**Background**

An educational toy brand wants a wooden hydraulic excavator arm kit for its science range. Children of ten and over build it at home or in class, fill it with water and work it by hand. They should see how pressing in one place moves a joint somewhere else. The brand sells the kit and has it made under contract.

**Goals**

- Four separately controlled movements: swing at least 60°, boom 35°, stick 45°, bucket 80°.
- Reach of at least 250 mm from the swing axis to the bucket's teeth, and digging at table level.
- Lift 20 g at any reach, standing free on the table.
- Hold its pose when the hand lets go.
- At the rated load, no more than 25 N at the hand. One full movement takes no more than 30 mm of hand travel and about 2 s.
- The working parts stay in plain sight from the controls.

**Constraints**

- 20,000 kits a year.
- What rests on the table fits within 300 × 140 mm.
- No battery, mains supply or oil.
- Built with household hand tools and wood glue. The water circuits must come apart for refilling and drying without breaking a glued joint.
- Indoor use, with water drips. EN 71-1 applies.
- It ships by post, so dead weight is unwelcome.
- A low-priced product: cost weighs more than finish, but it must work at the first attempt.
- The maker is a contract producer of hobby and craft kits. It has printing, sawing, routing, laser cutting, small moulding presses, painting and a packing line. It buys from general suppliers of timber, board, plastics, tubing, fasteners, laboratory ware, textiles and cartons.

The designer's answer:

**What the arm has to lift**

The worst lift is the boom at its top with the arm stretched out. I estimate 22 g for the boom with the stick's cylinder on it, 24 g for the stick with the bucket's cylinder, and 15 g for the bucket. Together they give about 0.09 N m at the boom pin. The load adds 0.02 × 9.81 × 0.276 = 0.054 N m, so the boom needs 0.144 N m.

I rate each ram at 10 N, with a 15 N peak for a jammed bucket.

**Syringes as pumps and rams**

Stock syringes give a sealed, transparent piston at low cost. The ram is a 5 ml syringe, bore 12.45 mm, area 122 mm². The hand pump is a 10 ml one, bore 15 mm. The area ratio is (12.45/15)² = 0.69.

| Choice | Taken | Alternative | Why it loses |
|---|---|---|---|
| Hand pump | 10 ml: 35.4 mm boom stroke × 0.69 = 24 mm of hand travel | 5 ml | 35 mm of hand travel, over the limit |
| | | 20 ml, bore about 20 | 10 N ÷ 0.39 = 26 N before friction |
| Boom lift | push from below | pull from above | suction ends at 0.1 MPa × 122 mm² = 12 N, and any air weakens it |
| Swing | ram on a 30 mm crank | rack and pinion | needs a toothed wheel, rack and guide for an angle the crank already gives |
| Bucket | ram straight onto two lugs | four-bar linkage | better lever at full curl, but more links and pins |

I estimate the friction of both seals, felt at the ram, at 4.5 N. At the rated force the thumb then gives (10 + 4.5) N ÷ 0.69 = 21 N, which is at most 21 N ÷ 177 mm² = 1.2 bar. A 4.3 ml stroke in 2 s passes the 2 mm nozzle at 0.7 m/s, which costs well under 1 kPa.

**Levers at both ends of travel**

| Axis | Travel | Lever at the ends | Available at the weak end | Needed |
|---|---|---|---|---|
| Swing | 70° | 22 and 26 mm | pull: (12 − 4.5) N × 22 mm = 0.17 N m | under 0.1 N m, pivot friction (estimate) |
| Boom | 43° | 57 and 35 mm | push: 10 N × 35 mm = 0.35 N m | 0.144 N m |
| Stick | 54° | 24 and 41 mm | pull: (12 − 4.5) N × 24 mm = 0.18 N m | 0.06 N m |
| Bucket | 92° | 21 and 7.5 mm | pull: (12 − 4.5) N × 7.5 mm = 0.056 N m | 0.02 N m |

A pull loses the 4.5 N of seal friction.

**A base as long as its syringes**

The controls and their nozzles reach 81 mm back from the front edge. The swing ram lies behind them, its nozzle pointing between the third and fourth controls. The turntable comes next, its axis at 234 mm. That makes the base 270 mm long. It is 139 mm wide, to set the feet as far apart as the table space allows.

The arm sweeps from 14° to 84° left of straight ahead, so near the outer end the operator sees the linkage from the side. A peg in the base ends the swing both ways; the closer end is 31° short of the crank's dead centre.

The control box is 28 mm high inside. With two 2.5 mm sheets that equals the 33 mm across a control's flange wings, which stand in slots in base and lid.

**An arm nested in layers**

Measured from the middle plane, the plates lie at:

- clevis 1 to 3.5 mm
- bucket lugs 3.8 to 6.3 mm
- cradle cheeks 7 to 9.5 mm
- boom 9.8 to 12.3 mm
- stick and mast 12.7 to 15.2 mm

Neighbouring layers pass with 0.3 to 0.7 mm between them at the nominal thickness. Sheets 0.2 mm thicker close the gap between clevis and lugs: the clevis reaches 1 + 2.7 = 3.7 mm, and a lug centred in its slot begins at 5.05 − 1.35 = 3.7 mm. The lugs must still move 0.2 mm outwards, into the 0.7 mm gap. Nylon spacers centre the boom's cradle, the boom and stick clevises and the lugs.

Each cradle carries its syringe 11 mm to one side of the pivot. The nozzle ends 1 mm from the pivot line, so a screw on the syringe's axis would block the hose.

The boom and swing clevises put their pin 21 mm beyond the thumb disc; the other two use 11.5 mm. With the short clevis, the boom's seal would have 0.7 mm of barrel left at full stroke instead of about 10.

With the bucket jammed at full reach, 15 N × 57 mm ÷ 273 mm = 3.1 N at the teeth. Even if the boom's pair of 12.5 mm strips carried all of that moment without the stick's ram above it, it would see 3.1 N × 165 mm ÷ 128 mm³ = 4 MPa at the lift pin, low for plywood.

**One sheet, one process**

All 53 wooden pieces, in 26 shapes, are 2.5 mm plywood. Solid wood would split along the grain at ligaments under 3 mm wide. Laser cutting makes the 1.8 mm slots for flanges and thumb discs; a router would need a cutter thinner than that. At 20,000 kits the laser needs no tooling, and an outline can still change.

Slots are 2.75 mm wide, because the sheet varies by 0.2 mm. Along the tab they are 0.04 mm short, so joints hold while the glue sets. Tabs have 0.5 mm eased corners.

| Pieces | Count | Material | Process |
|---|---|---|---|
| Base, feet, box walls, barrel plate, lid | 8 | plywood | laser cut |
| Thrust disc, stop disc, peg, turntable, mast | 8 | plywood | laser cut |
| Boom and stick strips | 4 | plywood | laser cut |
| Cradle cheeks and ends | 9 | plywood | laser cut |
| Clevis plates, short and long | 8 | plywood | laser cut |
| Swing bracket and pad | 4 | plywood | laser cut |
| Bucket | 12 | plywood | laser cut |
| Syringes | 4 + 4 | PP, rubber | bought |
| Spacers, washers, ties | 16 | nylon | bought |
| Screws and nuts | 16 + 17 | steel | bought |
| Hoses | 4 | PVC | bought |

Pivots are M3 screws in 3.2 mm holes. Where a single plate takes the whole ram, as in the swing bracket, 15 N on 3 × 2.5 mm is 2 MPa. Lock nuts keep them from working loose.

**Hoses and filling**

Clear hose, 5.5 mm outside, pushes 8.5 mm onto each nozzle and lies free. At the 1.8 bar peak about 3 N tries to push it off.

For boom, stick and bucket, the fill sets where a push ends. The bucket's pull would end on the rubber seal of its shut ram; a spur on each stick strip meets the bucket's head plate 1 mm before that. Besides its full hose, each circuit holds only the water that takes its ram from shut to the end of its range: 5.9 ml for the swing, 5.8 for the boom, 6.0 for the stick and 3.6 for the bucket.

**Building it and taking it apart**

1. Glue feet, peg and thrust disc to the base. Build the turntable and bolt it on, then glue in the mast.
2. Fit the swing bracket and its ram, then the control box.
3. Build the three cradles and the bucket. Pin the arm together from the mast outwards.
4. With its clevis unpinned, press each ram shut; pinned, it stops 1 to 15 mm short and would trap air. Fill and bleed its control, push the hose onto the shut ram, then pin the clevis.

The lid is only pushed on. With it off, a control tilts about 6° and draws out to the front. A ram's plunger draws out once its clevis is unpinned.

**Check against the brief**

- Movements: met, at 70°, 43°, 54° and 92° for the 60°, 35°, 45° and 80° asked.
- Reach and digging at table level: met, 293 mm at most and about 265 mm with the teeth on the table, both over 250 mm.
- 20 g standing free: to be tested. The rams lift it everywhere. At full side reach, feet 114 mm apart under a 125 mm base would let the kit tip at an estimated 20 to 22 g, which starts at the load itself. The feet therefore stand 128 mm apart: the tipping edge moves out by 7 mm, to 65 mm, and the wider sheets add 8 g to the other 216 g. The load then hangs 228 mm beyond the edge instead of 235 mm, and the kit tips at about (20 × 235 + 216 × 7 + 8 × 65) ÷ 228 = 30 g. A hand on the box steadies it. I add no ballast because of the postage.
- Holding a pose: to be tested. The boom needs 0.144 N m ÷ 35 mm = 4.1 N against about 4.5 N of friction. That leaves under a tenth, and the weight of hoses and water has yet to be added. If the boom sinks, its hose needs a pinch clip.
- Hand force: to be tested, estimated at 21 N. Hand travel: met, 24 mm of the 30 mm allowed.
- Two-second stroke: to be tested; the nozzle does not limit it.
- Plain sight: met. The rams and links are open, and the clear control barrels run on behind the box.
- Footprint: met, 270 × 139 mm on the table, within 300 × 140 mm; the drawn plungers and a loop of the swing hose overhang it.
- No battery, mains or oil: met.
- Household tools: to be tested; the clevises' M1.6 screws need a very small screwdriver, which must go into the kit if homes and classes lack one.
- Circuits that come apart: met.
- EN 71-1: to be tested. As crank pin, the arm's M3 × 35 screw would leave 17 mm of bare thread standing above its nut, where a child's hand or face can strike it. This pin is therefore an M3 × 20, like the centre screw: 20 − (35 − 17) = 2 mm stands out. The lug pin is an M3 × 20 too and leaves 20 − 12.6 − 4 = 3 mm, where an M3 × 25 would leave 8 mm. The bucket closes on the stick's spurs with (12 − 4.5) N × 21 mm ÷ 11 mm = 14 N at their outer ends, and with 39 N at their inner ends, where the lever is only 4 mm; the test must show whether that hurts a finger. If it does, the gap needs a guard.
- Drips: to be tested. The plywood is bare and must be wiped dry; should it swell and bind the layers, it has to be varnished.
- Dead weight: no ballast; I estimate 224 g before hoses and water.
- Low price: not costed; laser time, syringes and hardware have to be priced for 20,000 kits before release. Working at the first attempt: to be tested.

One more weak spot: the 0.2 mm play under the centre nut lets the bucket drop about 4 mm at full reach (0.2 ÷ 15 × 293). How little play still lets the turntable swing freely has to be tried; the model keeps the 0.2 mm.

design.py (build123d, millimetres) builds the pieces and their assembly, and ends with product, the parts list, where each made piece names the folder of its shop programs. Its other words: bodies: what moves as one, the first standing still; joins: how the copies of a body hold; joints: a tree, each at 0 in the pose drawn; flexible: thin and springy; stops: copies that meet at the end of a range; loops: pins that close a linkage; couples: gears, screws, belts and cables; cables: drawn only; order: each copy with the way it comes from, and how far; show: about six seconds of the product at work; in_place: wound, tied or threaded where it sits; yearly: how many are made in a year; spec: the ratings, loads, sizes and flows of such a product; drives: what moves each axis; tools: tool points with their payload. Part 1 of 2:

FILE: design.py
"""Hydraulic excavator arm kit: laser-cut plywood, four axes, each worked by a pair of water-filled syringes."""

from math import acos, asin, atan2, cos, degrees, hypot, radians, sin, sqrt

from build123d import *


# Sheet and joints
PLY = 2.5  # basswood model plywood, within 0.2
PLAY = 0.25  # of the sheet's thickness in a slot
SLOT = PLY + PLAY
GRIP = 0.04  # a slot is so much shorter than its tab: a push fit that holds each plate while its glue sets
LEAD = 0.5  # lead-in at the corners of tabs and hooks
TAB = 10
SHORT_TAB = 8
CORNER = 1.5
PIN_HOLE = 3.2  # an M3 screw runs in it
M2_HOLE, CLEVIS_HOLE = 2.2, 1.8
DRIVER_HOLE = 7  # in the base, to reach and draw out the crank pin
END_PLAY = 0.2  # left under a lock nut where its screw is an axle
WEB_SLOT = 1.8  # takes a syringe's flange or thumb disc

# Base and control box
BASE_W, BASE_L, BASE_CORNER = 139, 270, 2.5
FOOT_H, FOOT_L, FOOT_Y, FOOT_TAB_PITCH = 5, 30, 243.5, 15
DECK = FOOT_H + PLY
BOX_H, LID_D = 28, 35
WALL_PITCH, WALL_D, WALL_TAB_Y = 64, 27, 15  # the feet stand in line with the outer walls, wide enough to carry the load at full side reach
WALL_NOTCH, TOE_L = 6, 13  # each wall hooks under the base and is its front foot
CONTROL_PITCH, CONTROL_Y, CONTROL_SLOT = 29.5, 4.5, 15.5
CONTROL_Z = DECK + BOX_H / 2
BARREL_PLATE_Y = WALL_D + PLY / 2

# Syringes
WALL, WEB, RIB = 0.8, 1.5, 1.5  # barrel's end wall; flange and thumb disc; plunger rib
LUER_TIP, LUER_L, LUER_TAPER, LUER_BORE = 4, 9, 0.06, 2  # Luer slip cone, ISO 80369-7
CONE, SEAL_L, SEAL_LIP, BEAD, BEAD_Z, NECK_L = 1.2, 5, 1.2, 0.25, 2, 15  # the seal is drawn as squeezed in its bore
TICK_W, TICK_DEPTH = 0.35, 0.12
RAM = dict(bore=12.45, outside=13.7, length=64, wings=26.5, waist=16, tip=4, thumb=14.5, stem=11.4, neck=6, shut=13.2, scale=49.3, ticks=30)
CONTROL = dict(bore=15, outside=16.6, length=67.5, wings=33, waist=20, tip=6.5, thumb=17.2, stem=13.5, neck=8, shut=16, scale=56.5, ticks=25)  # 10 ml
AREA_RATIO = (RAM["bore"] / CONTROL["bore"]) ** 2
RAM_FORCE, RAM_PEAK = 10, 15  # newtons, from 21 and 32 N at the thumb, after friction
BAR = 1.2  # at the rated force
HOSE_D, HOSE_GRIP = 5.5, 8.5  # its bore of 3.5 is stretched a fifth, over this length of each cone

# Travel in degrees, from the control drawn back to the control pushed home; the controls lie in this order, from left to right.
# Each circuit holds just the water that takes its ram to the second figure, with 8 or more of barrel left behind the seal;
TRAVEL = dict(
    bucket=(30, -62),  # drawn back, the stick's spurs meet the bucket just before the ram is shut
    stick=(52, -2),  # drawn back, its clevis is just short of the boom's, which ends the pull
    boom=(-19, 24),  # drawn back, the opened arm is on the table
    swing=(-65, 5),  # both ends at the stop peg, 31 short of the crank's dead centre
)

# Turntable and mast
SWING_Y, TABLE_D = 234, 53
THRUST_D, STOP_DISC_D, NUT_NOTCH = 30, 41, 4.8  # the stop disc, under the turntable, runs on the thrust disc
PEG_R, PEG_W, PEG_H, PEG_FOOT, PEG_FOOT_H = 18.5, 8, 4.4, 14, 2  # a peg, seated on top of the base, stands in the stop disc's cut-out
CRANK_R, CRANK_ANGLE, EAR_D = 30, -142, 11  # the crank is an ear of the turntable
TABLE_Z = DECK + 2 * PLY
MAST_Z = TABLE_Z + 2 * PLY
MAST_FOOT_W, MAST_FOOT_L, MAST_FOOT_CORNER, MAST_SCREW_PITCH = 22, 50, 8, 39
MAST_W, MAST_TOP_W, MAST_H = 21, 11.5, 105.5
MAST_PIN_X, BOOM_PIN_Z, CRADLE_PIN_Z = -2.5, 118, 54
COLLAR_Z, COLLAR_W, COLLAR_L, COLLAR_X = 42.5, 18, 35.5, -2

# Arm
STRIP_W = 12.5
BOOM_L, BOOM_LEVER = 149.5, 108.5
STICK_L, STICK_TAIL = 108, 41
SPUR_FROM, SPUR_TO, SPUR_ROOT = 4, 11, ((9, 5), (3, -2))  # seen from the bucket's hinge, with the bucket drawn back

# Cradles and clevises
CRADLE_OFFSET, CRADLE_L, CHEEK_W, LEG_W = 11, 74, 12, 10
HEAD_L, HEAD_W, WING_SLOT = 9, 18, 13
END_TAB = 5.5
END_X, NOZZLE_HOLE = 2, 6.2  # the end plate carries the nozzle's tip with the hose on it
CLEVIS_PIN, CLEVIS_SCREW, CLEVIS_W, CLEVIS_BACK, CLEVIS_NECK, CLEVIS_STEM, DISC_SLOT = 11.5, 4, 20.5, 5.5, 7.5, 9, 15
LONG_CLEVIS_PIN = 21  # keeps the stock plungers of boom and swing deep in their barrels
LONG_CLEVIS_NECK = 10  # its shoulders clear the stick's clevis with the boom raised and the stick opened

# Swing bracket
BRACKET_AT = (27.5, 162)  # over the whole swing the nozzle points between the third and the fourth control
BRACKET_L, BRACKET_W, BRACKET_H, BRACKET_STEP = 19, 19.5, 20, 5.5
BRACKET_EAR_SPAN, BRACKET_EAR_W, TIE_X, TIE_PITCH, TIE_HOLE = 28, 9, -1, 20, 3
SEAT_SLOT = 8.2  # as wide as the flange where it enters, so that the ties seat it
PAD_W, PAD_NOTCH_W, PAD_NOTCH_D = 16, 9, 5.6  # the bracket swivels on this pad
BRACKET_Z = DECK + PLY
SWING_RAM_Z = BRACKET_Z + PLY + BRACKET_H / 2

# Bucket, from its hinge: x towards the lugs' pin
BUCKET_W, BUCKET_LEVER, LUG_R, LUG_HEEL, LUG_VALLEY = 32, 22, 5.2, 4.8, 7.2
BUCKET_TOP, BUCKET_BACK, HEAD_PLATE_L, FINGER = -8.2, 15.8, 17, 6
HEEL, HEEL_R = (2, -38.2), 18.5
SLATS, SLAT_W, SLAT_TAB, SLAT_FIRST, SLAT_PITCH = 5, 8.7, 5, 28.5, 31
FLOOR_ANGLE, FLOOR_START, FLOOR_L, FLOOR_TABS, FLOOR_TAB_PITCH, FLOOR_TAB = -116, -0.8, 36, 3, 9, 4.5
LIP_START, SIDE_TIP, SIDE_TIP_LAND, MOUTH_R = 26.5, 29.5, 0.8, 85
TEETH, TOOTH_H, TOOTH_TIP = 7, 3.5, 2

# Half of the room between each pair of plates
CLEVIS_GAP, LUG_GAP, CHEEK_GAP, BOOM_GAP, STICK_GAP, MAST_GAP = 1, 3.8, 7, 9.8, 12.7, 12.7

# Bought hardware
M3_SCREW, M2_SCREW, M1_6_SCREW = dict(d=3, head=5.6, height=2.4), dict(d=2, head=4, height=1.6), dict(d=1.6, head=3.2, height=1.3)  # ISO 7045
M3_NUT, M2_NUT, M1_6_NUT = dict(d=3, flats=5.5, height=2.4), dict(d=2, flats=4, height=1.6), dict(d=1.6, flats=3.2, height=1.3)  # ISO 4032
LOCK_NUT_H, LOCK_NUT_D = 4, 5.2  # ISO 10511
SHORT_SPACER, SPACER, LONG_SPACER, SPACER_D = 3, 6, 9, 6
WASHER_D, WASHER_T = 9, 0.8
TIE_W, TIE_T, TIE_HEAD = 2.5, 1, (4.7, 3.6, 5)

HEADING, BOOM_ANGLE, STICK_ANGLE, BUCKET_ANGLE = 169, 13.8, -64.8, 21
SWING_SPAN = TRAVEL["swing"][1] - TRAVEL["swing"][0]
PEG = Pos(0, SWING_Y) * Rot(Z=HEADING + sum(TRAVEL["swing"]) / 2) * Pos(PEG_R, 0)  # under the arm at the middle of its swing

FROM_MIN = (Align.MIN, Align.MIN)
STANDING = (Align.CENTER, Align.MIN)
LYING = (Align.MIN, Align.CENTER)
UPRIGHT = (Align.CENTER, Align.CENTER, Align.MIN)


def polar(r, angle):
    return Vector(r * cos(radians(angle)), r * sin(radians(angle)))


def row(pitch, count, y=0):
    """Evenly spaced places along x, about the middle."""
    return [((k - (count - 1) / 2) * pitch, y) for k in range(count)]


# ---------------------------------------------------------------- base and control box


def make_base():
    with BuildPart() as base:
        with BuildSketch():
            RectangleRounded(BASE_W, BASE_L, BASE_CORNER, align=STANDING)
            with Locations(*row(WALL_PITCH, 3)):
                Rectangle(SLOT, WALL_NOTCH, align=STANDING, mode=Mode.SUBTRACT)
            with Locations(*row(CONTROL_PITCH, 4, CONTROL_Y)):
                Rectangle(CONTROL_SLOT, WEB_SLOT, mode=Mode.SUBTRACT)
            with Locations(*row(2 * CONTROL_PITCH, 2, BARREL_PLATE_Y)):
                Rectangle(TAB - GRIP, SLOT, mode=Mode.SUBTRACT)
            with Locations((0, FOOT_Y)), GridLocations(2 * WALL_PITCH, FOOT_TAB_PITCH, 2, 2):
                Rectangle(SLOT, SHORT_TAB - GRIP, mode=Mode.SUBTRACT)
            with Locations(PEG):
                Rectangle(SLOT, PEG_W - GRIP, mode=Mode.SUBTRACT)
            with Locations((0, SWING_Y)):
                Circle(PIN_HOLE / 2, mode=Mode.SUBTRACT)
                with Locations(polar(CRANK_R, HEADING + CRANK_ANGLE)):
                    Circle(DRIVER_HOLE / 2, mode=Mode.SUBTRACT)
            with Locations(BRACKET_AT):
                Circle(PIN_HOLE / 2, mode=Mode.SUBTRACT)
        extrude(amount=PLY)
    return base.part


def make_foot():
    with BuildPart() as foot:
        with BuildSketch() as outline:
            Rectangle(FOOT_L, FOOT_H, align=STANDING)
            fillet(outline.vertices().group_by(Axis.Y)[0], BASE_CORNER)
            with Locations(*row(FOOT_TAB_PITCH, 2, FOOT_H)):
                RectangleRounded(SHORT_TAB, 2 * PLY, LEAD)
        extrude(amount=PLY)
    return foot.part


def make_box_wall():
    with BuildPart() as wall:
        with BuildSketch() as outline:
            Rectangle(TOE_L, DECK, align=FROM_MIN)
            fillet(outline.vertices().group_by(Axis.Y)[0], BASE_CORNER)
            with Locations((WALL_NOTCH, DECK - SLOT)):
                Rectangle(TOE_L, SLOT, align=FROM_MIN, mode=Mode.SUBTRACT)
            chamfer(outline.vertices().group_by(Axis.X)[-1].sort_by(Axis.Y)[-1], LEAD)
            with Locations((0, DECK)):
                Rectangle(WALL_D, BOX_H, align=FROM_MIN)
            with Locations((WALL_TAB_Y, DECK + BOX_H)):
                RectangleRounded(TAB, 2 * PLY, LEAD)
            with Locations((WALL_D, CONTROL_Z)):
                RectangleRounded(2 * PLY, TAB, LEAD)  # through the barrel plate
        extrude(amount=PLY)
    return wall.part


def make_barrel_plate():
    with BuildPart() as plate:
        with BuildSketch():
            Rectangle(BASE_W, BOX_H)
            with Locations(*row(2 * CONTROL_PITCH, 2)):
                RectangleRounded(TAB, BOX_H + 2 * PLY, LEAD)
            with Locations(*row(CONTROL_PITCH, 4)):
                Circle(CONTROL["outside"] / 2 + PLAY, mode=Mode.SUBTRACT)
            with Locations(*row(WALL_PITCH, 3)):
                Rectangle(SLOT, TAB - GRIP, mode=Mode.SUBTRACT)
        extrude(amount=PLY)
    return plate.part


def make_box_lid():
    with BuildPart() as lid:
        with BuildSketch():
            RectangleRounded(BASE_W, LID_D, CORNER, align=STANDING)
            with Locations(*row(CONTROL_PITCH, 4, CONTROL_Y)):
                Rectangle(CONTROL_SLOT, WEB_SLOT, mode=Mode.SUBTRACT)
            with Locations(*row(WALL_PITCH, 3, WALL_TAB_Y)):
                Rectangle(SLOT, TAB - GRIP, mode=Mode.SUBTRACT)
            with Locations(*row(2 * CONTROL_PITCH, 2, BARREL_PLATE_Y)):
                Rectangle(TAB - GRIP, SLOT, mode=Mode.SUBTRACT)
        extrude(amount=PLY)
    return lid.part


# ---------------------------------------------------------------- turntable and mast


def make_thrust_disc():
    with BuildPart() as disc:
        with BuildSketch():
            Circle(THRUST_D / 2)
            Circle(PIN_HOLE / 2, mode=Mode.SUBTRACT)
        extrude(amount=PLY)
    return disc.part


def make_stop_disc():
    with BuildPart() as disc:
        with BuildSketch():
            Circle(STOP_DISC_D / 2)
            with PolarLocations(0, 2, -SWING_SPAN / 2, SWING_SPAN, endpoint=True):  # the peg's edges meet these flanks squarely
                Rectangle(STOP_DISC_D, PEG_W, align=LYING, mode=Mode.SUBTRACT)
            Polygon((0, 0), polar(STOP_DISC_D, -SWING_SPAN / 2), polar(STOP_DISC_D, SWING_SPAN / 2), align=None, mode=Mode.SUBTRACT)
            Circle(THRUST_D / 2)
            Circle(PIN_HOLE / 2, mode=Mode.SUBTRACT)
            with PolarLocations(MAST_SCREW_PITCH / 2 + PLY / 2, 2, 90):  # the mast's nuts clock the disc
                SlotCenterToCenter(PLY, NUT_NOTCH, mode=Mode.SUBTRACT)
        extrude(amount=PLY)
    return disc.part


def make_stop_peg():
    with BuildPart() as peg:
        with BuildSketch():
            RectangleRounded(PEG_FOOT, PEG_FOOT_H, LEAD, align=STANDING)
            with Locations((0, -PLY)):
                RectangleRounded(PEG_W, PLY + PEG_H, LEAD, align=STANDING)
        extrude(amount=PLY)
    return peg.part


def make_turntable():
    crank = polar(CRANK_R, CRANK_ANGLE)
    with BuildPart() as table:
        with BuildSketch():
            Circle(TABLE_D / 2)
            SlotCenterPoint(crank / 2, crank, EAR_D)
            Circle(PIN_HOLE / 2, mode=Mode.SUBTRACT)
            with Locations(crank):
                Circle(PIN_HOLE / 2, mode=Mode.SUBTRACT)
            with GridLocations(0, 2 * MAST_GAP + PLY, 1, 2):
                Rectangle(TAB - GRIP, SLOT, mode=Mode.SUBTRACT)
            with GridLocations(0, MAST_SCREW_PITCH, 1, 2):
                Circle(M2_HOLE / 2, mode=Mode.SUBTRACT)
        extrude(amount=PLY)
    return table.part


def make_mast_foot():
    with BuildPart() as foot:
        with BuildSketch():
            RectangleRounded(MAST_FOOT_W, MAST_FOOT_L, MAST_FOOT_CORNER)
            Circle(PIN_HOLE / 2, mode=Mode.SUBTRACT)
            with GridLocations(0, 2 * MAST_GAP + PLY, 1, 2):
                Rectangle(TAB - GRIP, SLOT, mode=Mode.SUBTRACT)
            with GridLocations(0, MAST_SCREW_PITCH, 1, 2):
                Circle(M2_HOLE / 2, mode=Mode.SUBTRACT)
        extrude(amount=PLY)
    return foot.part


def make_mast_plate():
    with BuildPart() as plate:
        with BuildSketch() as outline:
            Polygon((-MAST_W / 2, 0), (MAST_W / 2, 0), (MAST_PIN_X + MAST_TOP_W / 2, MAST_H), (MAST_PIN_X - MAST_TOP_W / 2, MAST_H), align=None)
            fillet(outline.vertices().group_by(Axis.Y)[-1], CORNER)
            RectangleRounded(TAB, 4 * PLY, LEAD)  # through the mast's foot and the turntable
            with Locations((COLLAR_X, COLLAR_Z - MAST_Z)):
                Rectangle(MAST_W, SLOT, align=(Align.MAX, Align.MIN), mode=Mode.SUBTRACT)  # halving for the collar
            with Locations((MAST_PIN_X, BOOM_PIN_Z - MAST_Z), (MAST_PIN_X, CRADLE_PIN_Z - MAST_Z)):
                Circle(PIN_HOLE / 2, mode=Mode.SUBTRACT)
        extrude(amount=PLY)
    return plate.part


def make_mast_collar():
    with BuildPart() as collar:
        with BuildSketch():
            RectangleRounded(COLLAR_W, COLLAR_L, CORNER / 2)
            with GridLocations(0, 2 * MAST_GAP + PLY, 1, 2):
                Rectangle(COLLAR_W, SLOT, align=LYING, mode=Mode.SUBTRACT)
        extrude(amount=PLY)
    return collar.part


# ---------------------------------------------------------------- boom and stick


def strip(*pins):
    """A round-ended strip with a pivot hole at each of these places along it."""
    with BuildPart() as link:
        with BuildSketch():
            with Locations(((pins[0] + pins[-1]) / 2, 0)):
                SlotCenterToCenter(pins[-1] - pins[0], STRIP_W)
            with Locations(*[(x, 0) for x in pins]):
                Circle(PIN_HOLE / 2, mode=Mode.SUBTRACT)
        extrude(amount=PLY)
    return link.part


def make_boom_strip():
    return strip(0, BOOM_LEVER, BOOM_L)


def make_stick_strip():
    """Its spur lies flat on the bucket's head plate at the end of the pull."""
    with BuildPart() as link:
        add(strip(-STICK_TAIL, 0, STICK_L))
        with BuildSketch():
            with Locations(Pos(STICK_L, 0) * Rot(Z=BUCKET_ANGLE - STICK_ANGLE + TRAVEL["bucket"][0])):
                Polygon((SPUR_FROM, BUCKET_TOP), (SPUR_TO, BUCKET_TOP), *SPUR_ROOT, align=None)
        extrude(amount=PLY)
    return link.part


# ---------------------------------------------------------------- what holds the working syringes


def make_cradle_cheek():
    with BuildPart() as cheek:
        with BuildSketch():
            with Locations((0, -LEG_W / 2)):
                RectangleRounded(LEG_W, LEG_W / 2 + CRADLE_OFFSET + CHEEK_W / 2, CORNER, align=STANDING)
            with Locations((0, CRADLE_OFFSET)):
                Rectangle(CRADLE_L, CHEEK_W, align=LYING)
            with Locations((END_X, CRADLE_OFFSET)):
                Rectangle(SLOT, END_TAB - GRIP, mode=Mode.SUBTRACT)
            with Locations((CRADLE_L, CRADLE_OFFSET)):
                RectangleRounded(HEAD_L, HEAD_W, CORNER)
                Rectangle(WEB_SLOT, WING_SLOT, mode=Mode.SUBTRACT)
            Circle(PIN_HOLE / 2, mode=Mode.SUBTRACT)
        extrude(amount=PLY)
    return cheek.part


def make_cradle_end():
    with BuildPart() as end:
        with BuildSketch():
            Rectangle(2 * CHEEK_GAP, CHEEK_W)
            RectangleRounded(2 * (CHEEK_GAP + PLY), END_TAB, LEAD)
            Circle(NOZZLE_HOLE / 2, mode=Mode.SUBTRACT)
        extrude(amount=PLY)
    return end.part


def clevis_plate(pin, neck):
    """Its pin lies so far beyond the thumb disc, on a neck of this length."""
    with BuildPart() as clevis:
        with BuildSketch():
            with Locations((-CLEVIS_BACK, 0)):
                RectangleRounded(CLEVIS_BACK + pin - neck, CLEVIS_W, CORNER, align=LYING)
            RectangleRounded(pin + CLEVIS_STEM / 2, CLEVIS_STEM, CORNER, align=LYING)
            Rectangle(WEB_SLOT, DISC_SLOT, mode=Mode.SUBTRACT)  # for the thumb disc
            Rectangle(CLEVIS_BACK, WEB_SLOT, align=(Align.MAX, Align.CENTER), mode=Mode.SUBTRACT)  # for the plunger's cross rib
            with Locations((pin, 0)):
                Circle(PIN_HOLE / 2, mode=Mode.SUBTRACT)
            with Locations((CLEVIS_SCREW, 0)):
                Circle(CLEVIS_HOLE / 2, mode=Mode.SUBTRACT)
        extrude(amount=PLY)
    return clevis.part


def make_clevis_plate():
    return clevis_plate(CLEVIS_PIN, CLEVIS_NECK)


def make_long_clevis_plate():
    return clevis_plate(LONG_CLEVIS_PIN, LONG_CLEVIS_NECK)


def make_swivel_pad():
    with BuildPart() as pad:
        with BuildSketch():
            RectangleRounded(BRACKET_L, PAD_W, CORNER)
            with Locations((BRACKET_L / 2 - PAD_NOTCH_D, 0)):
                Rectangle(PAD_NOTCH_D, PAD_NOTCH_W, align=LYING, mode=Mode.SUBTRACT)  # for the flange's lower wing
            Circle(PIN_HOLE / 2, mode=Mode.SUBTRACT)
        extrude(amount=PLY)
    return pad.part


def make_bracket_plate():
    with BuildPart() as plate:
        with BuildSketch():
            RectangleRounded(BRACKET_L, BRACKET_W, CORNER / 2)
            with Locations((TIE_X, 0)):
                RectangleRounded(BRACKET_EAR_W, BRACKET_EAR_SPAN, TIE_HOLE)
                with GridLocations(0, TIE_PITCH, 1, 2):
                    Circle(TIE_HOLE / 2, mode=Mode.SUBTRACT)
            Circle(PIN_HOLE / 2, mode=Mode.SUBTRACT)
            with Locations((BRACKET_STEP, 0)):
                Rectangle(WEB_SLOT, SEAT_SLOT, mode=Mode.SUBTRACT)
            with Locations((-BRACKET_STEP, 0)):
                Rectangle(SLOT, SHORT_TAB - GRIP, mode=Mode.SUBTRACT)
        extrude(amount=PLY)
    return plate.part


def make_bracket_upright():
    with BuildPart() as upright:
        with BuildSketch():
            Rectangle(BRACKET_W, BRACKET_H)
            RectangleRounded(SHORT_TAB, BRACKET_H + 2 * PLY, LEAD)
            Circle(RAM["outside"] / 2 + PLAY, mode=Mode.SUBTRACT)
        extrude(amount=PLY)
    return upright.part


# ---------------------------------------------------------------- bucket

# Where each cross plate lies in the bucket's side: the middle of its inner face, or for the floor a point near its back end, with y pointing outwards
SLAT_SEATS = [Pos(*HEEL) * Rot(Z=SLAT_FIRST - k * SLAT_PITCH - 90) * Pos(0, HEEL_R - PLY) for k in range(SLATS)]
FLOOR_SEAT = Pos(*HEEL) * Rot(Z=FLOOR_ANGLE - 90) * Pos(0, HEEL_R - PLY)
HEAD_SEATS = [Pos(BUCKET_BACK - PLY - HEAD_PLATE_L / 2, BUCKET_TOP - PLY), Pos(BUCKET_BACK - PLY, BUCKET_TOP - HEAD_PLATE_L / 2) * Rot(Z=-90)]
FLOOR_TAB_PLACES = [(FLOOR_START + FLOOR_TAB / 2 + k * FLOOR_TAB_PITCH, 0) for k in range(FLOOR_TABS)]
HEAD_TAB = (HEAD_PLATE_L - FINGER) / 2
BUCKET_INSIDE = BUCKET_W - 2 * PLY


def make_bucket_side():
    brow = BUCKET_BACK - PLY - HEAD_PLATE_L
    nape = (BUCKET_BACK, HEEL[1] + sqrt(HEEL_R**2 - (BUCKET_BACK - HEEL[0]) ** 2))
    sole, toe, tip = ((FLOOR_SEAT * Pos(x, y)).position for x, y in ((0, PLY), (SIDE_TIP, PLY), (SIDE_TIP, -SIDE_TIP_LAND)))
    with BuildPart() as side:
        with BuildSketch():
            with BuildLine():
                Polyline((brow, BUCKET_TOP - PLY), (brow, BUCKET_TOP), (BUCKET_BACK, BUCKET_TOP), nape)
                RadiusArc(nape, sole, HEEL_R)
                Polyline(sole, toe, tip)
                RadiusArc(tip, (brow, BUCKET_TOP - PLY), -MOUTH_R)
            make_face()
            with Locations(*HEAD_SEATS), Locations(*row(FINGER + GRIP + HEAD_TAB + PLAY, 2)):
                Rectangle(HEAD_TAB + PLAY, 2 * PLY, align=STANDING, mode=Mode.SUBTRACT)
            with Locations(*SLAT_SEATS):
                Rectangle(SLAT_TAB - GRIP, 2 * PLY, align=STANDING, mode=Mode.SUBTRACT)
            with Locations(FLOOR_SEAT):
                with Locations(*FLOOR_TAB_PLACES):
                    Rectangle(FLOOR_TAB - GRIP, 2 * PLY, align=STANDING, mode=Mode.SUBTRACT)
                with Locations((LIP_START - PLAY, 0)):
                    Rectangle(FLOOR_L - LIP_START, 2 * PLY, align=FROM_MIN, mode=Mode.SUBTRACT)
        extrude(amount=PLY)
    return side.part


def make_bucket_head_plate():
    with BuildPart() as plate:
        with BuildSketch():
            Rectangle(HEAD_PLATE_L, BUCKET_INSIDE)
            with Locations(*row(FINGER + HEAD_TAB, 2)):
                RectangleRounded(HEAD_TAB, BUCKET_W, LEAD)
            with GridLocations(0, 2 * LUG_GAP + PLY, 1, 2):
                Rectangle(FINGER - GRIP, SLOT, mode=Mode.SUBTRACT)
        extrude(amount=PLY)
    return plate.part


def make_bucket_slat():
    with BuildPart() as slat:
        with BuildSketch():
            Rectangle(SLAT_W, BUCKET_INSIDE)
            RectangleRounded(SLAT_TAB, BUCKET_W, LEAD)
        extrude(amount=PLY)
    return slat.part


def make_bucket_floor():
    pitch = (BUCKET_W - TOOTH_TIP) / (TEETH - 1)
    with BuildPart() as floor:
        with BuildSketch():
            with Locations((FLOOR_START, 0)):
                Rectangle(FLOOR_L - FLOOR_START, BUCKET_INSIDE, align=LYING)
            with Locations(*FLOOR_TAB_PLACES):
                RectangleRounded(FLOOR_TAB, BUCKET_W, LEAD)
            with Locations((LIP_START, 0)):
                Rectangle(FLOOR_L - LIP_START, BUCKET_W, align=LYING)
            with Locations((FLOOR_L, 0)), GridLocations(0, pitch, 1, TEETH - 1):
                Polygon((0, (TOOTH_TIP - pitch) / 2), (0, (pitch - TOOTH_TIP) / 2), (-TOOTH_H, 0), align=None, mode=Mode.SUBTRACT)
        extrude(amount=PLY)
    return floor.part


def make_bucket_lug():
    heel = (BUCKET_BACK + LUG_HEEL, BUCKET_TOP - HEAD_PLATE_L + CORNER)
    blend = degrees(acos(BUCKET_LEVER / 2 / (LUG_R + LUG_VALLEY)))
    hinge_top, pin_top = polar(LUG_R, blend), polar(LUG_R, 180 - blend) + Vector(BUCKET_LEVER, 0)
    pin_side = polar(LUG_R, -16) + Vector(BUCKET_LEVER, 0)
    with BuildPart() as lug:
        with BuildSketch():
            with BuildLine():
                Polyline(pin_side, heel, (BUCKET_BACK, heel[1]), (BUCKET_BACK, BUCKET_TOP), (BUCKET_BACK - PLY - HEAD_PLATE_L, BUCKET_TOP), (-LUG_R, 0))
                RadiusArc((-LUG_R, 0), hinge_top, LUG_R)
                RadiusArc(hinge_top, pin_top, -LUG_VALLEY)  # clears the thumb disc when the bucket is curled
                RadiusArc(pin_top, pin_side, LUG_R)
            make_face()
            with Locations(*HEAD_SEATS):
                RectangleRounded(FINGER, 2 * PLY, LEAD, align=STANDING)
            with Locations((0, 0), (BUCKET_LEVER, 0)):
                Circle(PIN_HOLE / 2, mode=Mode.SUBTRACT)
        extrude(amount=PLY)
    return lug.part


# ---------------------------------------------------------------- bought: syringes, along z with the nozzle down


def depth(size):
    """From the flange to the end of the bore."""
    return size["length"] - CONE - WALL


def barrel(size):
    bore, length = size["bore"] / 2, size["length"]
    outside, root = size["outside"] / 2, (LUER_TIP + LUER_TAPER * LUER_L) / 2
    with BuildPart() as body:
        with BuildSketch(Plane.XY.offset(-WEB / 2)):
            Circle(size["waist"] / 2)
            with Locations(*row(size["wings"] - 2 * size["tip"], 2)):
                Circle(size["tip"])
            make_hull()
            Circle(bore, mode=Mode.SUBTRACT)
        extrude(amount=WEB)
        with BuildSketch(Plane.XZ):
            Polygon((bore, 0), (bore, -BEAD_Z + WALL), (bore - BEAD, -BEAD_Z + WALL), (bore - BEAD, -BEAD_Z), (bore, -BEAD_Z),  # the bead keeps the plunger in
                    (bore, -depth(size)), (LUER_BORE / 2, WALL - length), (LUER_BORE / 2, -length - LUER_L), (LUER_TIP / 2, -length - LUER_L),
                    (root, -length), (outside, CONE - length), (outside, 0), align=None)
        revolve(axis=Axis.Z)
        for long, arc in ((False, 40), (True, 75)):  # the scale
            with BuildSketch(Plane.XZ.rotated((0, 0, -120))):
                with Locations(*[(outside, k * size["scale"] / size["ticks"] - depth(size)) for k in range(1, size["ticks"] + 1) if (k % 5 == 0) == long]):
                    Rectangle(2 * TICK_DEPTH, TICK_W)
            revolve(axis=Axis.Z, revolution_arc=arc, mode=Mode.SUBTRACT)
    return body.part


def plunger(size, grip_ribs=0):
    """From the middle of the thumb disc down to the back of the seal."""
    reach = size["shut"] + depth(size) - SEAL_L
    half, neck = size["stem"] / 2, size["neck"] / 2
    with BuildPart() as rod:
        Cylinder(size["thumb"] / 2, WEB)
        for plane in (Plane.XZ, Plane.YZ):
            with BuildSketch(plane):
                Polygon((neck, 0), (-neck, 0), (-neck, -NECK_L / 3), (-half, -NECK_L), (-half, -reach), (half, -reach), (half, -NECK_L), (neck, -NECK_L / 3), align=None)
            extrude(amount=RIB / 2, both=True)
        with Locations((0, 0, -reach)):
            Cylinder(size["bore"] / 2 - BEAD / 3, WALL, align=UPRIGHT)
        if grip_ribs:
            pitch = size["thumb"] / (grip_ribs + 2)
            with BuildSketch(Plane.XY.offset(WEB / 2)):
                with GridLocations(pitch, 0, grip_ribs, 1):
                    Rectangle(pitch / 3, size["thumb"])
                Circle(size["thumb"] / 2 - pitch, mode=Mode.INTERSECT)
            extrude(amount=BEAD)
    return rod.part


def seal(size):
    """Two lips and a cone, on the end of the plunger."""
    r, back = size["bore"] / 2, SEAL_L - size["shut"] - depth(size)
    with BuildPart() as rubber:
        with BuildSketch(Plane.XZ), Locations((0, back)):
            Polygon((0, 0), (0, -SEAL_L - CONE), (LUER_BORE / 2, -SEAL_L - CONE), (r, -SEAL_L), (r, SEAL_LIP - SEAL_L), (r - 2 * BEAD, -SEAL_L / 2), (r, -SEAL_LIP), (r, 0), align=None)
        revolve(axis=Axis.Z)
    return rubber.part


def make_working_barrel():
    return barrel(RAM)


def make_working_plunger():
    return plunger(RAM)


def make_working_seal():
    return seal(RAM)


def make_control_barrel():
    return barrel(CONTROL)


def make_control_plunger():
    return plunger(CONTROL, grip_ribs=9)


def make_control_seal():
    return seal(CONTROL)


# ---------------------------------------------------------------- bought: hardware


def pan_screw(d, length, head, height):
    with BuildPart() as screw:
        Cylinder(head / 2, height, align=UPRIGHT)
        fillet(screw.edges().sort_by(Axis.Z)[-1], height / 2)
        Cylinder(d / 2, length, align=(Align.CENTER, Align.CENTER, Align.MAX))
        for plane in (Plane.XZ, Plane.YZ):  # cross recess
            with BuildSketch(plane):
                Polygon((-d / 6, height / 3), (d / 6, height / 3), (d / 2, height), (-d / 2, height), align=None)
            extrude(amount=d / 8, both=True, mode=Mode.SUBTRACT)
    return screw.part


def make_screw(length):
    return pan_screw(length=length, **M3_SCREW)


def make_mast_screw():
    return pan_screw(length=8, **M2_SCREW)


def make_clevis_screw():
    return pan_screw(length=10, **M1_6_SCREW)


def hex_nut(d, flats, height):
    with BuildPart() as nut:
        with BuildSketch():
            RegularPolygon(flats / 2, 6, major_radius=False)
        extrude(amount=height)
        Hole(d / 2)
    return nut.part


def make_nut():
    return hex_nut(**M3_NUT)


def make_clevis_nut():
    return hex_nut(**M1_6_NUT)


def make_mast_nut():
    return hex_nut(**M2_NUT)


def make_lock_nut():
    with BuildPart() as nut:
        add(make_nut())
        Cylinder(LOCK_NUT_D / 2, LOCK_NUT_H, align=UPRIGHT)
        fillet(nut.edges().sort_by(Axis.Z)[-1], (LOCK_NUT_H - M3_NUT["height"]) / 3)
        Hole(M3_NUT["d"] / 2)
    return nut.part


def ring(d, length):
    with BuildPart() as sleeve:
        Cylinder(d / 2, length, align=UPRIGHT)
        Hole(PIN_HOLE / 2)
    return sleeve.part


def make_spacer(length):
    return ring(SPACER_D, length)


def make_washer():
    return ring(WASHER_D, WASHER_T)


def cable_tie(head_z):
    """Drawn through the holes of two bracket ears and round their outer edges; the tail is cut off."""
    span, high = (BRACKET_EAR_SPAN - TIE_PITCH) / 2 - TIE_T / 3, BRACKET_H + 2 * PLY
    with BuildPart() as tie:
        with Locations((0, -span - TIE_T, head_z)):
            Box(*TIE_HEAD, align=UPRIGHT)
        fillet(tie.edges(), TIE_T / 2)
        with BuildSketch(Plane.YZ):
            with Locations((-span / 2, high / 2)):
                RectangleRounded(span + 2 * TIE_T, high + 2 * TIE_T, TIE_T)
                Rectangle(span, high, mode=Mode.SUBTRACT)
        extrude(amount=TIE_W / 2, both=True)
    return tie.part


def make_left_tie():
    return cable_tie(head_z=PLY)


def make_right_tie():
    return cable_tie(head_z=BRACKET_H + 2 * PLY)


# ---------------------------------------------------------------- where everything stands

TURRET = Pos(0, SWING_Y) * Rot(Z=HEADING)
SIDE = TURRET * Plane.XZ.location  # the arm's middle plane: x outwards, y up, z across
BOOM = SIDE * Pos(MAST_PIN_X, BOOM_PIN_Z) * Rot(Z=BOOM_ANGLE)
STICK = BOOM * Pos(BOOM_L, 0) * Rot(Z=STICK_ANGLE - BOOM_ANGLE)
BUCKET = STICK * Pos(STICK_L, 0) * Rot(Z=BUCKET_ANGLE - STICK_ANGLE)
MAST_PIN = SIDE * Pos(MAST_PIN_X, CRADLE_PIN_Z)
BOOM_PIN, TAIL_PIN, LUG_PIN = BOOM * Pos(BOOM_LEVER, 0), STICK * Pos(-STICK_TAIL, 0), BUCKET * Pos(BUCKET_LEVER, 0)
CRANK_PIN = TURRET * Pos(polar(CRANK_R, CRANK_ANGLE))
FLIP = Rot(X=180)
ALONG_X = Plane((0, 0, 0), x_dir=(0, 0, 1), z_dir=(1, 0, 0)).location  # lays a syringe along x, its wings along z
ARM_AXES = ("boom", "stick", "bucket")
AXES = (*ARM_AXES, "swing")

# Cylinders: the cradle's pivot, the hinge that is turned, the pin that is pushed, how far the axis passes beside the pivot, and the clevis's length
CYLINDERS = dict(
    boom=(MAST_PIN, BOOM, BOOM_PIN, CRADLE_OFFSET, LONG_CLEVIS_PIN),
    stick=(BOOM, STICK, TAIL_PIN, CRADLE_OFFSET, CLEVIS_PIN),
    bucket=(STICK, BUCKET, LUG_PIN, CRADLE_OFFSET, CLEVIS_PIN),
    swing=(Pos(*BRACKET_AT, SWING_RAM_Z), TURRET, CRANK_PIN, 0, LONG_CLEVIS_PIN),
)


def aimed(axis, angle=0):
    """With the hinge turned by this angle: the place of the cradle, and how far along it the thumb disc lies."""
    pivot, hinge, pin, offset, clevis = CYLINDERS[axis]
    to = (pivot.inverse() * hinge * Rot(Z=angle) * hinge.inverse() * pin).position
    span = hypot(to.X, to.Y)
    return pivot * Rot(Z=degrees(atan2(to.Y, to.X) - asin(offset / span))), sqrt(span**2 - offset**2) - clevis


CRADLE = {a: aimed(a)[0] for a in AXES}
CLEVIS = {a: CRADLE[a] * Pos(aimed(a)[1], CYLINDERS[a][3]) for a in AXES}
CLEVIS_EYE = {a: CLEVIS[a] * Pos(CYLINDERS[a][4], 0) for a in AXES}
CONTROL_OUT = {a: AREA_RATIO * (aimed(a, home)[1] - aimed(a)[1]) for a, (_, home) in TRAVEL.items()}  # how far each plunger is drawn
CLAMP = {a: CLEVIS[a] * Pos(CLEVIS_SCREW, 0) * Rot(Z=90) for a in AXES}  # the screw that closes each clevis on a spacer
BRACKET = CRADLE["swing"] * Pos(Z=BRACKET_Z - SWING_RAM_Z)
RAM_FLANGE = {**{a: CRADLE[a] * Pos(CRADLE_L, CRADLE_OFFSET) * ALONG_X for a in ARM_AXES}, "swing": CRADLE["swing"] * Pos(BRACKET_STEP, 0) * ALONG_X}
CONTROL_FLANGE = {a: Pos(x, y, CONTROL_Z) * Rot(Z=-90) * ALONG_X for a, (x, y) in zip(CONTROL_OUT, row(CONTROL_PITCH, 4, CONTROL_Y))}
CONTROL_THUMB = {a: CONTROL_FLANGE[a] * Pos(Z=CONTROL["shut"] + out) for a, out in CONTROL_OUT.items()}

# Arm pivots: place, half the width over its outer plates, and the side of the screw's head (-1: the arm's left)
PIVOTS = dict(
    mast=(MAST_PIN, MAST_GAP + PLY, -1),
    boom=(BOOM, MAST_GAP + PLY + END_PLAY, -1),
    stick=(STICK, STICK_GAP + PLY, 1),
    tail=(TAIL_PIN, STICK_GAP + PLY, -1),
    bucket=(BUCKET, STICK_GAP + PLY, 1),
    lift=(BOOM_PIN, BOOM_GAP + PLY, -1),
    lug=(LUG_PIN, LUG_GAP + PLY, 1),
)


def pair(place, gap, thickness=PLY):
    """Two plates or spacers, one on each side of a middle plane: the arm's left one first."""
    return [place * Pos(Z=-gap - thickness), place * Pos(Z=gap)]


def face(place, half, side):
    """On the outer face of that side, with z pointing out."""
    return place * Pos(Z=half) if side > 0 else place * FLIP * Pos(Z=half)


def head(pivot):
    return face(*PIVOTS[pivot])


def nut_seat(pivot):
    place, half, side = PIVOTS[pivot]
    return face(place, half, -side)


def across(seat):
    """A cross plate of the bucket on its seat."""
    return BUCKET * seat * Rot(X=-90)

if __name__ == "__main__":
    foot, box_wall, mast_plate = make_foot(), make_box_wall(), make_mast_plate()
    boom_strip, stick_strip, cheek, cradle_end = make_boom_strip(), make_stick_strip(), make_cradle_cheek(), make_cradle_end()
    short_clevis, long_clevis = make_clevis_plate(), make_long_clevis_plate()
    bracket_plate, bucket_side, head_plate, slat, lug = make_bracket_plate(), make_bucket_side(), make_bucket_head_plate(), make_bucket_slat(), make_bucket_lug()
    ram_barrel, ram_plunger, ram_seal = make_working_barrel(), make_working_plunger(), make_working_seal()
    control_barrel, control_plunger, control_seal = make_control_barrel(), make_control_plunger(), make_control_seal()
    long_screw, short_screw, clevis_screw, mast_screw = make_screw(35), make_screw(20), make_clevis_screw(), make_mast_screw()
    lock_nut, clevis_nut, mast_nut, washer = make_lock_nut(), make_clevis_nut(), make_mast_nut(), make_washer()
    clevis_spacer, short_spacer, spacer, long_spacer = make_spacer(2 * CLEVIS_GAP), make_spacer(SHORT_SPACER), make_spacer(SPACER), make_spacer(LONG_SPACER)
    assembly = Compound(children=[
        Pos(Z=FOOT_H) * make_base(),  # Base-1
        *[Pos(x - PLY / 2, y) * Plane.YZ.location * foot for x, y in row(2 * WALL_PITCH, 2, FOOT_Y)],  # Foot
        *[Pos(x - PLY / 2, y) * Plane.YZ.location * box_wall for x, y in row(WALL_PITCH, 3)],  # Box wall
        Pos(0, WALL_D + PLY, CONTROL_Z) * Plane.XZ.location * make_barrel_plate(),  # Barrel plate-1
        Pos(Z=DECK + BOX_H) * make_box_lid(),  # Box lid-1
        PEG * Pos(-PLY / 2, 0, DECK) * Plane.YZ.location * make_stop_peg(),  # Stop peg-1
        TURRET * Pos(Z=DECK) * make_thrust_disc(),  # Thrust disc-1
        TURRET * Pos(Z=DECK + PLY) * make_stop_disc(),  # Stop disc-1
        TURRET * Pos(Z=TABLE_Z) * make_turntable(),  # Turntable-1
        TURRET * Pos(Z=TABLE_Z + PLY) * make_mast_foot(),  # Mast foot-1
        *[place * mast_plate for place in pair(SIDE * Pos(0, MAST_Z), MAST_GAP)],  # Mast plate
        TURRET * Pos(COLLAR_X, 0, COLLAR_Z) * make_mast_collar(),  # Mast collar-1
        *[place * boom_strip for place in pair(BOOM, BOOM_GAP)],  # Boom strip
        *[place * stick_strip for place in pair(STICK, STICK_GAP)],  # Stick strip
        *[place * cheek for a in ARM_AXES for place in pair(CRADLE[a], CHEEK_GAP)],  # Cradle cheek
        *[CRADLE[a] * Pos(END_X - PLY / 2, CRADLE_OFFSET) * ALONG_X * cradle_end for a in ARM_AXES],  # Cradle end
        *[place * short_clevis for a in ("stick", "bucket") for place in pair(CLEVIS[a], CLEVIS_GAP)],  # Clevis plate
        *[place * long_clevis for a in ("boom", "swing") for place in pair(CLEVIS[a], CLEVIS_GAP)],  # Long clevis plate
        *[BRACKET * Pos(Z=z) * bracket_plate for z in (0, PLY + BRACKET_H)],  # Bracket plate
        CRADLE["swing"] * Pos(-BRACKET_STEP - PLY / 2, 0) * Plane.YZ.location * make_bracket_upright(),  # Bracket upright-1
        Pos(*BRACKET_AT, DECK) * Rot(Z=90) * make_swivel_pad(),  # Swivel pad-1
        *[place * bucket_side for place in pair(BUCKET, BUCKET_INSIDE / 2)],  # Bucket side
        *[place * lug for place in pair(BUCKET, LUG_GAP)],  # Bucket lug
        *[across(seat) * head_plate for seat in HEAD_SEATS],  # Bucket head plate
        *[across(seat) * slat for seat in SLAT_SEATS],  # Bucket slat
        across(FLOOR_SEAT) * make_bucket_floor(),  # Bucket floor-1
        *[RAM_FLANGE[a] * ram_barrel for a in AXES],  # Working barrel
        *[CLEVIS[a] * ALONG_X * ram_plunger for a in AXES],  # Working plunger
        *[CLEVIS[a] * ALONG_X * ram_seal for a in AXES],  # Working seal
        *[CONTROL_FLANGE[a] * control_barrel for a in AXES],  # Control barrel
        *[CONTROL_THUMB[a] * control_plunger for a in AXES],  # Control plunger
        *[CONTROL_THUMB[a] * control_seal for a in AXES],  # Control seal
        *[head(p) * long_screw for p in ("mast", "boom", "stick", "tail", "bucket")],  # Pivot screw
        head("lift") * make_screw(30),  # Lift screw-1
        CRANK_PIN * Pos(Z=TABLE_Z) * FLIP * short_screw,  # Short pivot screw-1
        head("lug") * short_screw,  # Short pivot screw-2
        TURRET * Pos(Z=FOOT_H) * FLIP * short_screw,  # Short pivot screw-3
        BRACKET * Pos(Z=PLY + END_PLAY) * make_screw(12),  # Bracket screw-1
        *[nut_seat(p) * lock_nut for p in PIVOTS],  # Lock nut
        TURRET * Pos(Z=MAST_Z + WASHER_T + END_PLAY) * lock_nut,  # Lock nut-8
        CRANK_PIN * Pos(Z=SWING_RAM_Z + CLEVIS_GAP + PLY + END_PLAY) * lock_nut,  # Lock nut-9
        Pos(*BRACKET_AT, FOOT_H) * FLIP * lock_nut,  # Lock nut-10
        CRANK_PIN * Pos(Z=TABLE_Z + PLY + WASHER_T) * make_nut(),  # Nut-1
        *[face(CLAMP[a], CLEVIS_GAP + PLY, -1) * clevis_screw for a in AXES],  # Clevis screw
        *[face(CLAMP[a], CLEVIS_GAP + PLY, 1) * clevis_nut for a in AXES],  # Clevis nut
        *[CLAMP[a] * Pos(Z=-CLEVIS_GAP) * clevis_spacer for a in AXES],  # Clevis spacer
        *[TURRET * Pos(0, y, MAST_Z) * mast_screw for y, _ in row(MAST_SCREW_PITCH, 2)],  # Mast screw
        *[TURRET * Pos(0, y, TABLE_Z) * FLIP * mast_nut for y, _ in row(MAST_SCREW_PITCH, 2)],  # Mast nut
        *[place * short_spacer for place in pair(MAST_PIN, MAST_GAP - SHORT_SPACER, SHORT_SPACER)],  # Short spacer
        *[place * spacer for place in pair(BOOM_PIN, BOOM_GAP - SPACER, SPACER) + pair(BUCKET, STICK_GAP - SPACER, SPACER)],  # Spacer
        *[place * long_spacer for place in pair(TAIL_PIN, STICK_GAP - LONG_SPACER, LONG_SPACER)],  # Long spacer
        *[place * washer for place in (TURRET * Pos(Z=MAST_Z), CRANK_PIN * Pos(Z=TABLE_Z + PLY))],  # Washer
        BRACKET * Pos(TIE_X, BRACKET_EAR_SPAN / 2) * make_left_tie(),  # Left tie-1
        BRACKET * Pos(TIE_X, -BRACKET_EAR_SPAN / 2) * Rot(Z=180) * make_right_tie(),  # Right tie-1
    ])


def at(place, x=0, y=0, z=0):
    return list((place * Pos(x, y, z)).position)


def way(place, x=0, y=0, z=0):
    return list((place * Pos(x, y, z)).position - place.position)


def copies(name, *numbers):
    return [f"{name}-{k}" for k in numbers]


def put(names, direction=None, travel=20):
    step = {"put": [names] if isinstance(names, str) else names}
    return {**step, "from": direction, "travel": travel} if direction else step


NUMBER = {a: k for k, a in enumerate(AXES, 1)}
UP, DOWN, LEFT, RIGHT = [0, 0, 1], [0, 0, -1], way(SIDE, z=-1), way(SIDE, z=1)
WOODEN = ("Base", "Foot", "Box wall", "Barrel plate", "Box lid", "Stop peg", "Thrust disc", "Stop disc", "Turntable", "Mast foot", "Mast plate", "Mast collar",
          "Boom strip", "Stick strip", "Cradle cheek", "Cradle end", "Clevis plate", "Long clevis plate", "Bracket plate", "Bracket upright", "Swivel pad",
          "Bucket side", "Bucket lug", "Bucket head plate", "Bucket slat", "Bucket floor")
CLEVIS_PLATES = dict(boom=copies("Long clevis plate", 1, 2), stick=copies("Clevis plate", 1, 2), bucket=copies("Clevis plate", 3, 4), swing=copies("Long clevis plate", 3, 4))
TIES = ["Left tie-1", "Right tie-1"]
NYLON = {"material": "PA6", "finish": "natural white nylon"}


def sides(name, axis):
    return copies(name, 2 * NUMBER[axis] - 1, 2 * NUMBER[axis])


def syringe(kind, axis):
    return [f"{kind} {part}-{NUMBER[axis]}" for part in ("barrel", "plunger", "seal")]


def syringe_pieces(kind, name, grams):
    looks = (("barrel", "PP", "clear"), ("plunger", "PP", "#f1eeea plastic"), ("seal", "rubber", "black rubber"))
    return {f"{kind} {part}": {"bought": name, "material": material, "finish": finish, "grams": g} for (part, material, finish), g in zip(looks, grams)}


def clevis_hardware(axis):
    return [f"Clevis {part}-{NUMBER[axis]}" for part in ("screw", "spacer", "nut")]


def clevis_steps(axis):
    near, far = CLEVIS_PLATES[axis]
    screw, spacer, nut = clevis_hardware(axis)
    before, behind = way(CLEVIS[axis], z=-1), way(CLEVIS[axis], z=1)
    return [put(near, before), put(screw, before), put(spacer, behind), put(far, behind), put(nut, behind)]


def cylinder_group(axis):
    near, far = sides("Cradle cheek", axis)
    steps = [put(syringe("Working", axis)), put(f"Cradle end-{NUMBER[axis]}", way(CRADLE[axis], x=-1)), put(near, LEFT), put(far, RIGHT)]
    return {"group": f"{axis} cylinder", "steps": steps + clevis_steps(axis)}


def bolt(pivot, screw):
    side = PIVOTS[pivot][2]
    return [put(screw, way(SIDE, z=side), 40), put(f"Lock nut-{list(PIVOTS).index(pivot) + 1}", way(SIDE, z=-side))]


def drive(axis, hinge, speed):
    """The ram's force times its travel for one radian of the hinge."""
    pin = CLEVIS_EYE[axis].position
    strut = pin - CRADLE[axis].position
    lever = abs((pin - hinge.position).cross(strut).dot(Vector(way(hinge, z=1)))) / strut.dot(Vector(way(CRADLE[axis], x=1))) / 1000
    return {"joint": axis, "by": syringe("Working", axis)[:2], "rated": round(RAM_FORCE * lever, 2), "peak": round(RAM_PEAK * lever, 2), "speed": speed}


def circuit(axis, *points):
    """The hose from a control's nozzle, by points on the bodies that it passes, to the working nozzle; and the water in it, from piston to piston."""
    start, end = CONTROL_FLANGE[axis], RAM_FLANGE[axis]
    first = ["base", at(start, z=HOSE_GRIP - LUER_L - CONTROL["length"]), way(start, z=-1)]
    last = [f"{axis} cradle", at(end, z=HOSE_GRIP - LUER_L - RAM["length"]), way(end, z=1)]
    places = [first[1], *(list(p) for _, p in points), last[1]]
    between = [[body, places[k], list((Vector(places[k + 1]) - Vector(places[k - 1])).normalized())] for k, (body, _) in enumerate(points, 1)]
    pump = [f"{axis} control", at(CONTROL_THUMB[axis], z=-CONTROL["shut"] - depth(CONTROL) - CONE), first[2]]
    ram = [f"{axis} ram", at(CLEVIS[axis], -RAM["shut"] - depth(RAM) - CONE), last[2]]
    return [{"d": HOSE_D, "finish": "clear", "through": [first, *between, last]}, {"d": LUER_BORE - END_PLAY, "finish": "clear", "through": [pump, first, *between, last, ram]}]


HINGES = dict(swing=("base", "turret", TURRET * Pos(Z=TABLE_Z)), boom=("turret", "boom", BOOM), stick=("boom", "stick", STICK), bucket=("stick", "bucket", BUCKET))
SPEED = dict(swing=40, boom=25, stick=30, bucket=60)  # degrees a second: a stroke in one to two seconds

product = {
    "name": "Wooden hydraulic excavator arm kit",
    "yearly": 20000,
    "pieces": {
        **{name: {"folder": name.lower().replace(" ", "_"), "material": "plywood", "finish": "plywood"} for name in WOODEN},
        **syringe_pieces("Working", "syringe 5 ml (6 ml), Luer slip, used as hydraulic cylinder", (2.1, 1.8, 0.6)),
        **syringe_pieces("Control", "syringe 10 ml, Luer slip, used as hand pump", (3, 2.6, 0.8)),
        "Pivot screw": {"bought": "ISO7045 M3x35"},
        "Lift screw": {"bought": "ISO7045 M3x30"},
        "Short pivot screw": {"bought": "ISO7045 M3x20"},
        "Bracket screw": {"bought": "ISO7045 M3x12"},
        "Lock nut": {"bought": "ISO10511 M3"},
        "Nut": {"bought": "ISO4032 M3"},
        "Clevis screw": {"bought": "ISO7045 M1.6x10"},
        "Clevis nut": {"bought": "ISO4032 M1.6"},
        "Mast screw": {"bought": "ISO7045 M2x8"},
        "Mast nut": {"bought": "ISO4032 M2"},
        "Clevis spacer": {"bought": "round spacer M3 x 2, bore 3.2, outside 6, nylon", **NYLON, "grams": 0.05},
        "Short spacer": {"bought": "round spacer M3 x 3, bore 3.2, outside 6, nylon", **NYLON, "grams": 0.07},
        "Spacer": {"bought": "round spacer M3 x 6, bore 3.2, outside 6, nylon", **NYLON, "grams": 0.14},
        "Long spacer": {"bought": "round spacer M3 x 9, bore 3.2, outside 6, nylon", **NYLON, "grams": 0.21},
        "Washer": {"bought": "plastic washer M3, 3.2 x 9 x 0.8, wide, nylon", **NYLON, "grams": 0.05},
        **{name: {"bought": "cable tie 2.5 x 100, nylon, 80 N", **NYLON, "grams": 0.3, "flexible": True} for name in ("Left tie", "Right tie")},
    },
    # A pivot's screw and spacers are free in every plate that they pass; each is listed with one link
    "bodies": {
        "base": ["Base-1"],
        "turret": ["Turntable-1", "Stop disc-1", "Mast foot-1", "Mast collar-1", *copies("Mast plate", 1, 2), *copies("Mast screw", 1, 2), *copies("Mast nut", 1, 2),
                   "Pivot screw-1", "Short pivot screw-1", *copies("Lock nut", 1, 9), "Nut-1", "Washer-2", *copies("Short spacer", 1, 2)],
        "boom": [*copies("Boom strip", 1, 2), "Pivot screw-2", "Lift screw-1", *copies("Lock nut", 2, 6), *copies("Spacer", 1, 2)],
        "stick": [*copies("Stick strip", 1, 2), *copies("Pivot screw", 3, 4, 5), *copies("Lock nut", 3, 4, 5), *copies("Spacer", 3, 4), *copies("Long spacer", 1, 2)],
        "bucket": ["Bucket floor-1", *copies("Bucket side", 1, 2), *copies("Bucket lug", 1, 2), *copies("Bucket head plate", 1, 2),
                   *copies("Bucket slat", *range(1, SLATS + 1)), "Short pivot screw-2", "Lock nut-7"],
        **{f"{a} cradle": [syringe("Working", a)[0], f"Cradle end-{NUMBER[a]}", *sides("Cradle cheek", a)] for a in ARM_AXES},
        "swing cradle": ["Working barrel-4", "Bracket upright-1", *copies("Bracket plate", 1, 2), *TIES],
        **{f"{a} ram": [*syringe("Working", a)[1:], *CLEVIS_PLATES[a], *clevis_hardware(a)] for a in AXES},
        **{f"{a} control": syringe("Control", a)[1:] for a in AXES},
    },
    "joins": [
        *[[name, "Base-1", "glue"] for name in (*copies("Foot", 1, 2), *copies("Box wall", 1, 2, 3), "Barrel plate-1", "Stop peg-1", "Thrust disc-1", "Swivel pad-1")],
        # The lid is only pushed onto its tabs, so that the controls can be taken out; a ram's plunger and seal draw out of its barrel
        *[[name, "Box lid-1", "press"] for name in (*copies("Box wall", 1, 2, 3), "Barrel plate-1")],
        *[[name, f"Cradle end-{NUMBER[a]}", "glue"] for a in ARM_AXES for name in sides("Cradle cheek", a)],
        ["Stop disc-1", "Turntable-1", "glue"],
        *[[plate, name, "glue"] for plate in copies("Mast plate", 1, 2) for name in ("Mast foot-1", "Mast collar-1")],
        *[[name, plate, "tie"] for name in TIES for plate in copies("Bracket plate", 1, 2)],  # ratchet ties draw the plates onto upright and flange
        *[[name, side, "glue"] for side in copies("Bucket side", 1, 2) for name in ("Bucket floor-1", *copies("Bucket head plate", 1, 2), *copies("Bucket slat", *range(1, SLATS + 1)))],
        *[[name, plate, "glue"] for name in copies("Bucket lug", 1, 2) for plate in copies("Bucket head plate", 1, 2)],
    ],
    "joints": [
        *[{"name": a, "type": "hinge", "on": on, "moves": moves, "at": at(place), "axis": way(place, z=1), "range": sorted(TRAVEL[a])} for a, (on, moves, place) in HINGES.items()],
        *[{"name": f"{a} cradle", "type": "hinge", "on": HINGES[a][0], "moves": f"{a} cradle", "at": at(BRACKET if a == "swing" else CRADLE[a]), "axis": way(CRADLE[a], z=1)} for a in AXES],
        *[{"name": f"{a} ram", "type": "slide", "on": f"{a} cradle", "moves": f"{a} ram", "at": at(RAM_FLANGE[a]), "axis": way(RAM_FLANGE[a], z=1)} for a in AXES],
        *[{"name": f"{a} control", "type": "slide", "on": "base", "moves": f"{a} control", "at": at(CONTROL_FLANGE[a]), "axis": way(CONTROL_FLANGE[a], z=-1)} for a in AXES],
    ],
    "stops": [
        *[{"joint": "swing", "at": end, "between": ["Stop disc-1", "Stop peg-1"]} for end in TRAVEL["swing"]],
        *[{"joint": a, "at": TRAVEL[a][1], "between": [f"Control seal-{NUMBER[a]}", f"Control barrel-{NUMBER[a]}"]} for a in ARM_AXES],
        {"joint": "bucket", "at": TRAVEL["bucket"][0], "between": ["Stick strip-1", "Bucket head plate-1"]},
    ],
    "loops": [{"between": [f"{a} ram", HINGES[a][1]], "at": at(CLEVIS_EYE[a]), "axis": way(CLEVIS[a], z=1)} for a in AXES],
    # No cable is pulled: the water that a control pushes out goes through its hose into the working syringe
    "couples": [{"follows": f"{a} control", "drive": f"{a} ram", "ratio": AREA_RATIO, "cable": True} for a in AXES],
    # There is no brake: the friction of two seals and of the pivot holds a pose
    "drives": [drive(a, HINGES[a][2], SPEED[a]) for a in HINGES],
    # At full reach to the side the kit tips at about 30 g; the hand that works the controls steadies it
    "tools": [{"on": "Bucket floor-1", "at": at(BUCKET * FLOOR_SEAT, FLOOR_L), "payload_kg": 0.02}],
    # Supply: the hand, and no electric rail. Four shut water circuits, each one control, one clear PVC hose and one working syringe, at 1.2 bar rated.
    # Each control and hose is filled and bled, and then pushed onto its ram, which is shut with its clevis unpinned, through the cradle's end plate.
    # The hoses lie free
    "cables": [
        *circuit("bucket", ("base", (-43.5, 128.5, 24)), ("base", (-44, 149, 28.5)), ("base", (-36.5, 184, 57.5)), ("turret", (-31, 210, 149.5)),
                 ("boom", (-52.5, 240.5, 195.5)), ("stick ram", (-124.5, 258, 199.5))),
        *circuit("stick", ("base", (-9, 117, 20)), ("base", (-8, 163, 18)), ("base", (1, 192, 41)), ("turret", (30, 221, 95))),
        *circuit("boom", ("base", (10, 105, 19)), ("base", (-2, 124, 11)), ("base", (-35, 149, 13.5)), ("base", (-29, 187, 11.5)), ("turret", (24.5, 209, 34))),
        *circuit("swing", ("base", (46.5, 96, 30.5)), ("base", (58.5, 109, 31.5)), ("base", (75.5, 108.5, 27)), ("base", (84, 95, 20.5)), ("base", (77.5, 70.5, 11.5)),
                 ("base", (65.5, 47.5, 12)), ("base", (49, 42, 10.5)), ("base", (34, 52, 11)), ("base", (29, 70, 15))),
    ],
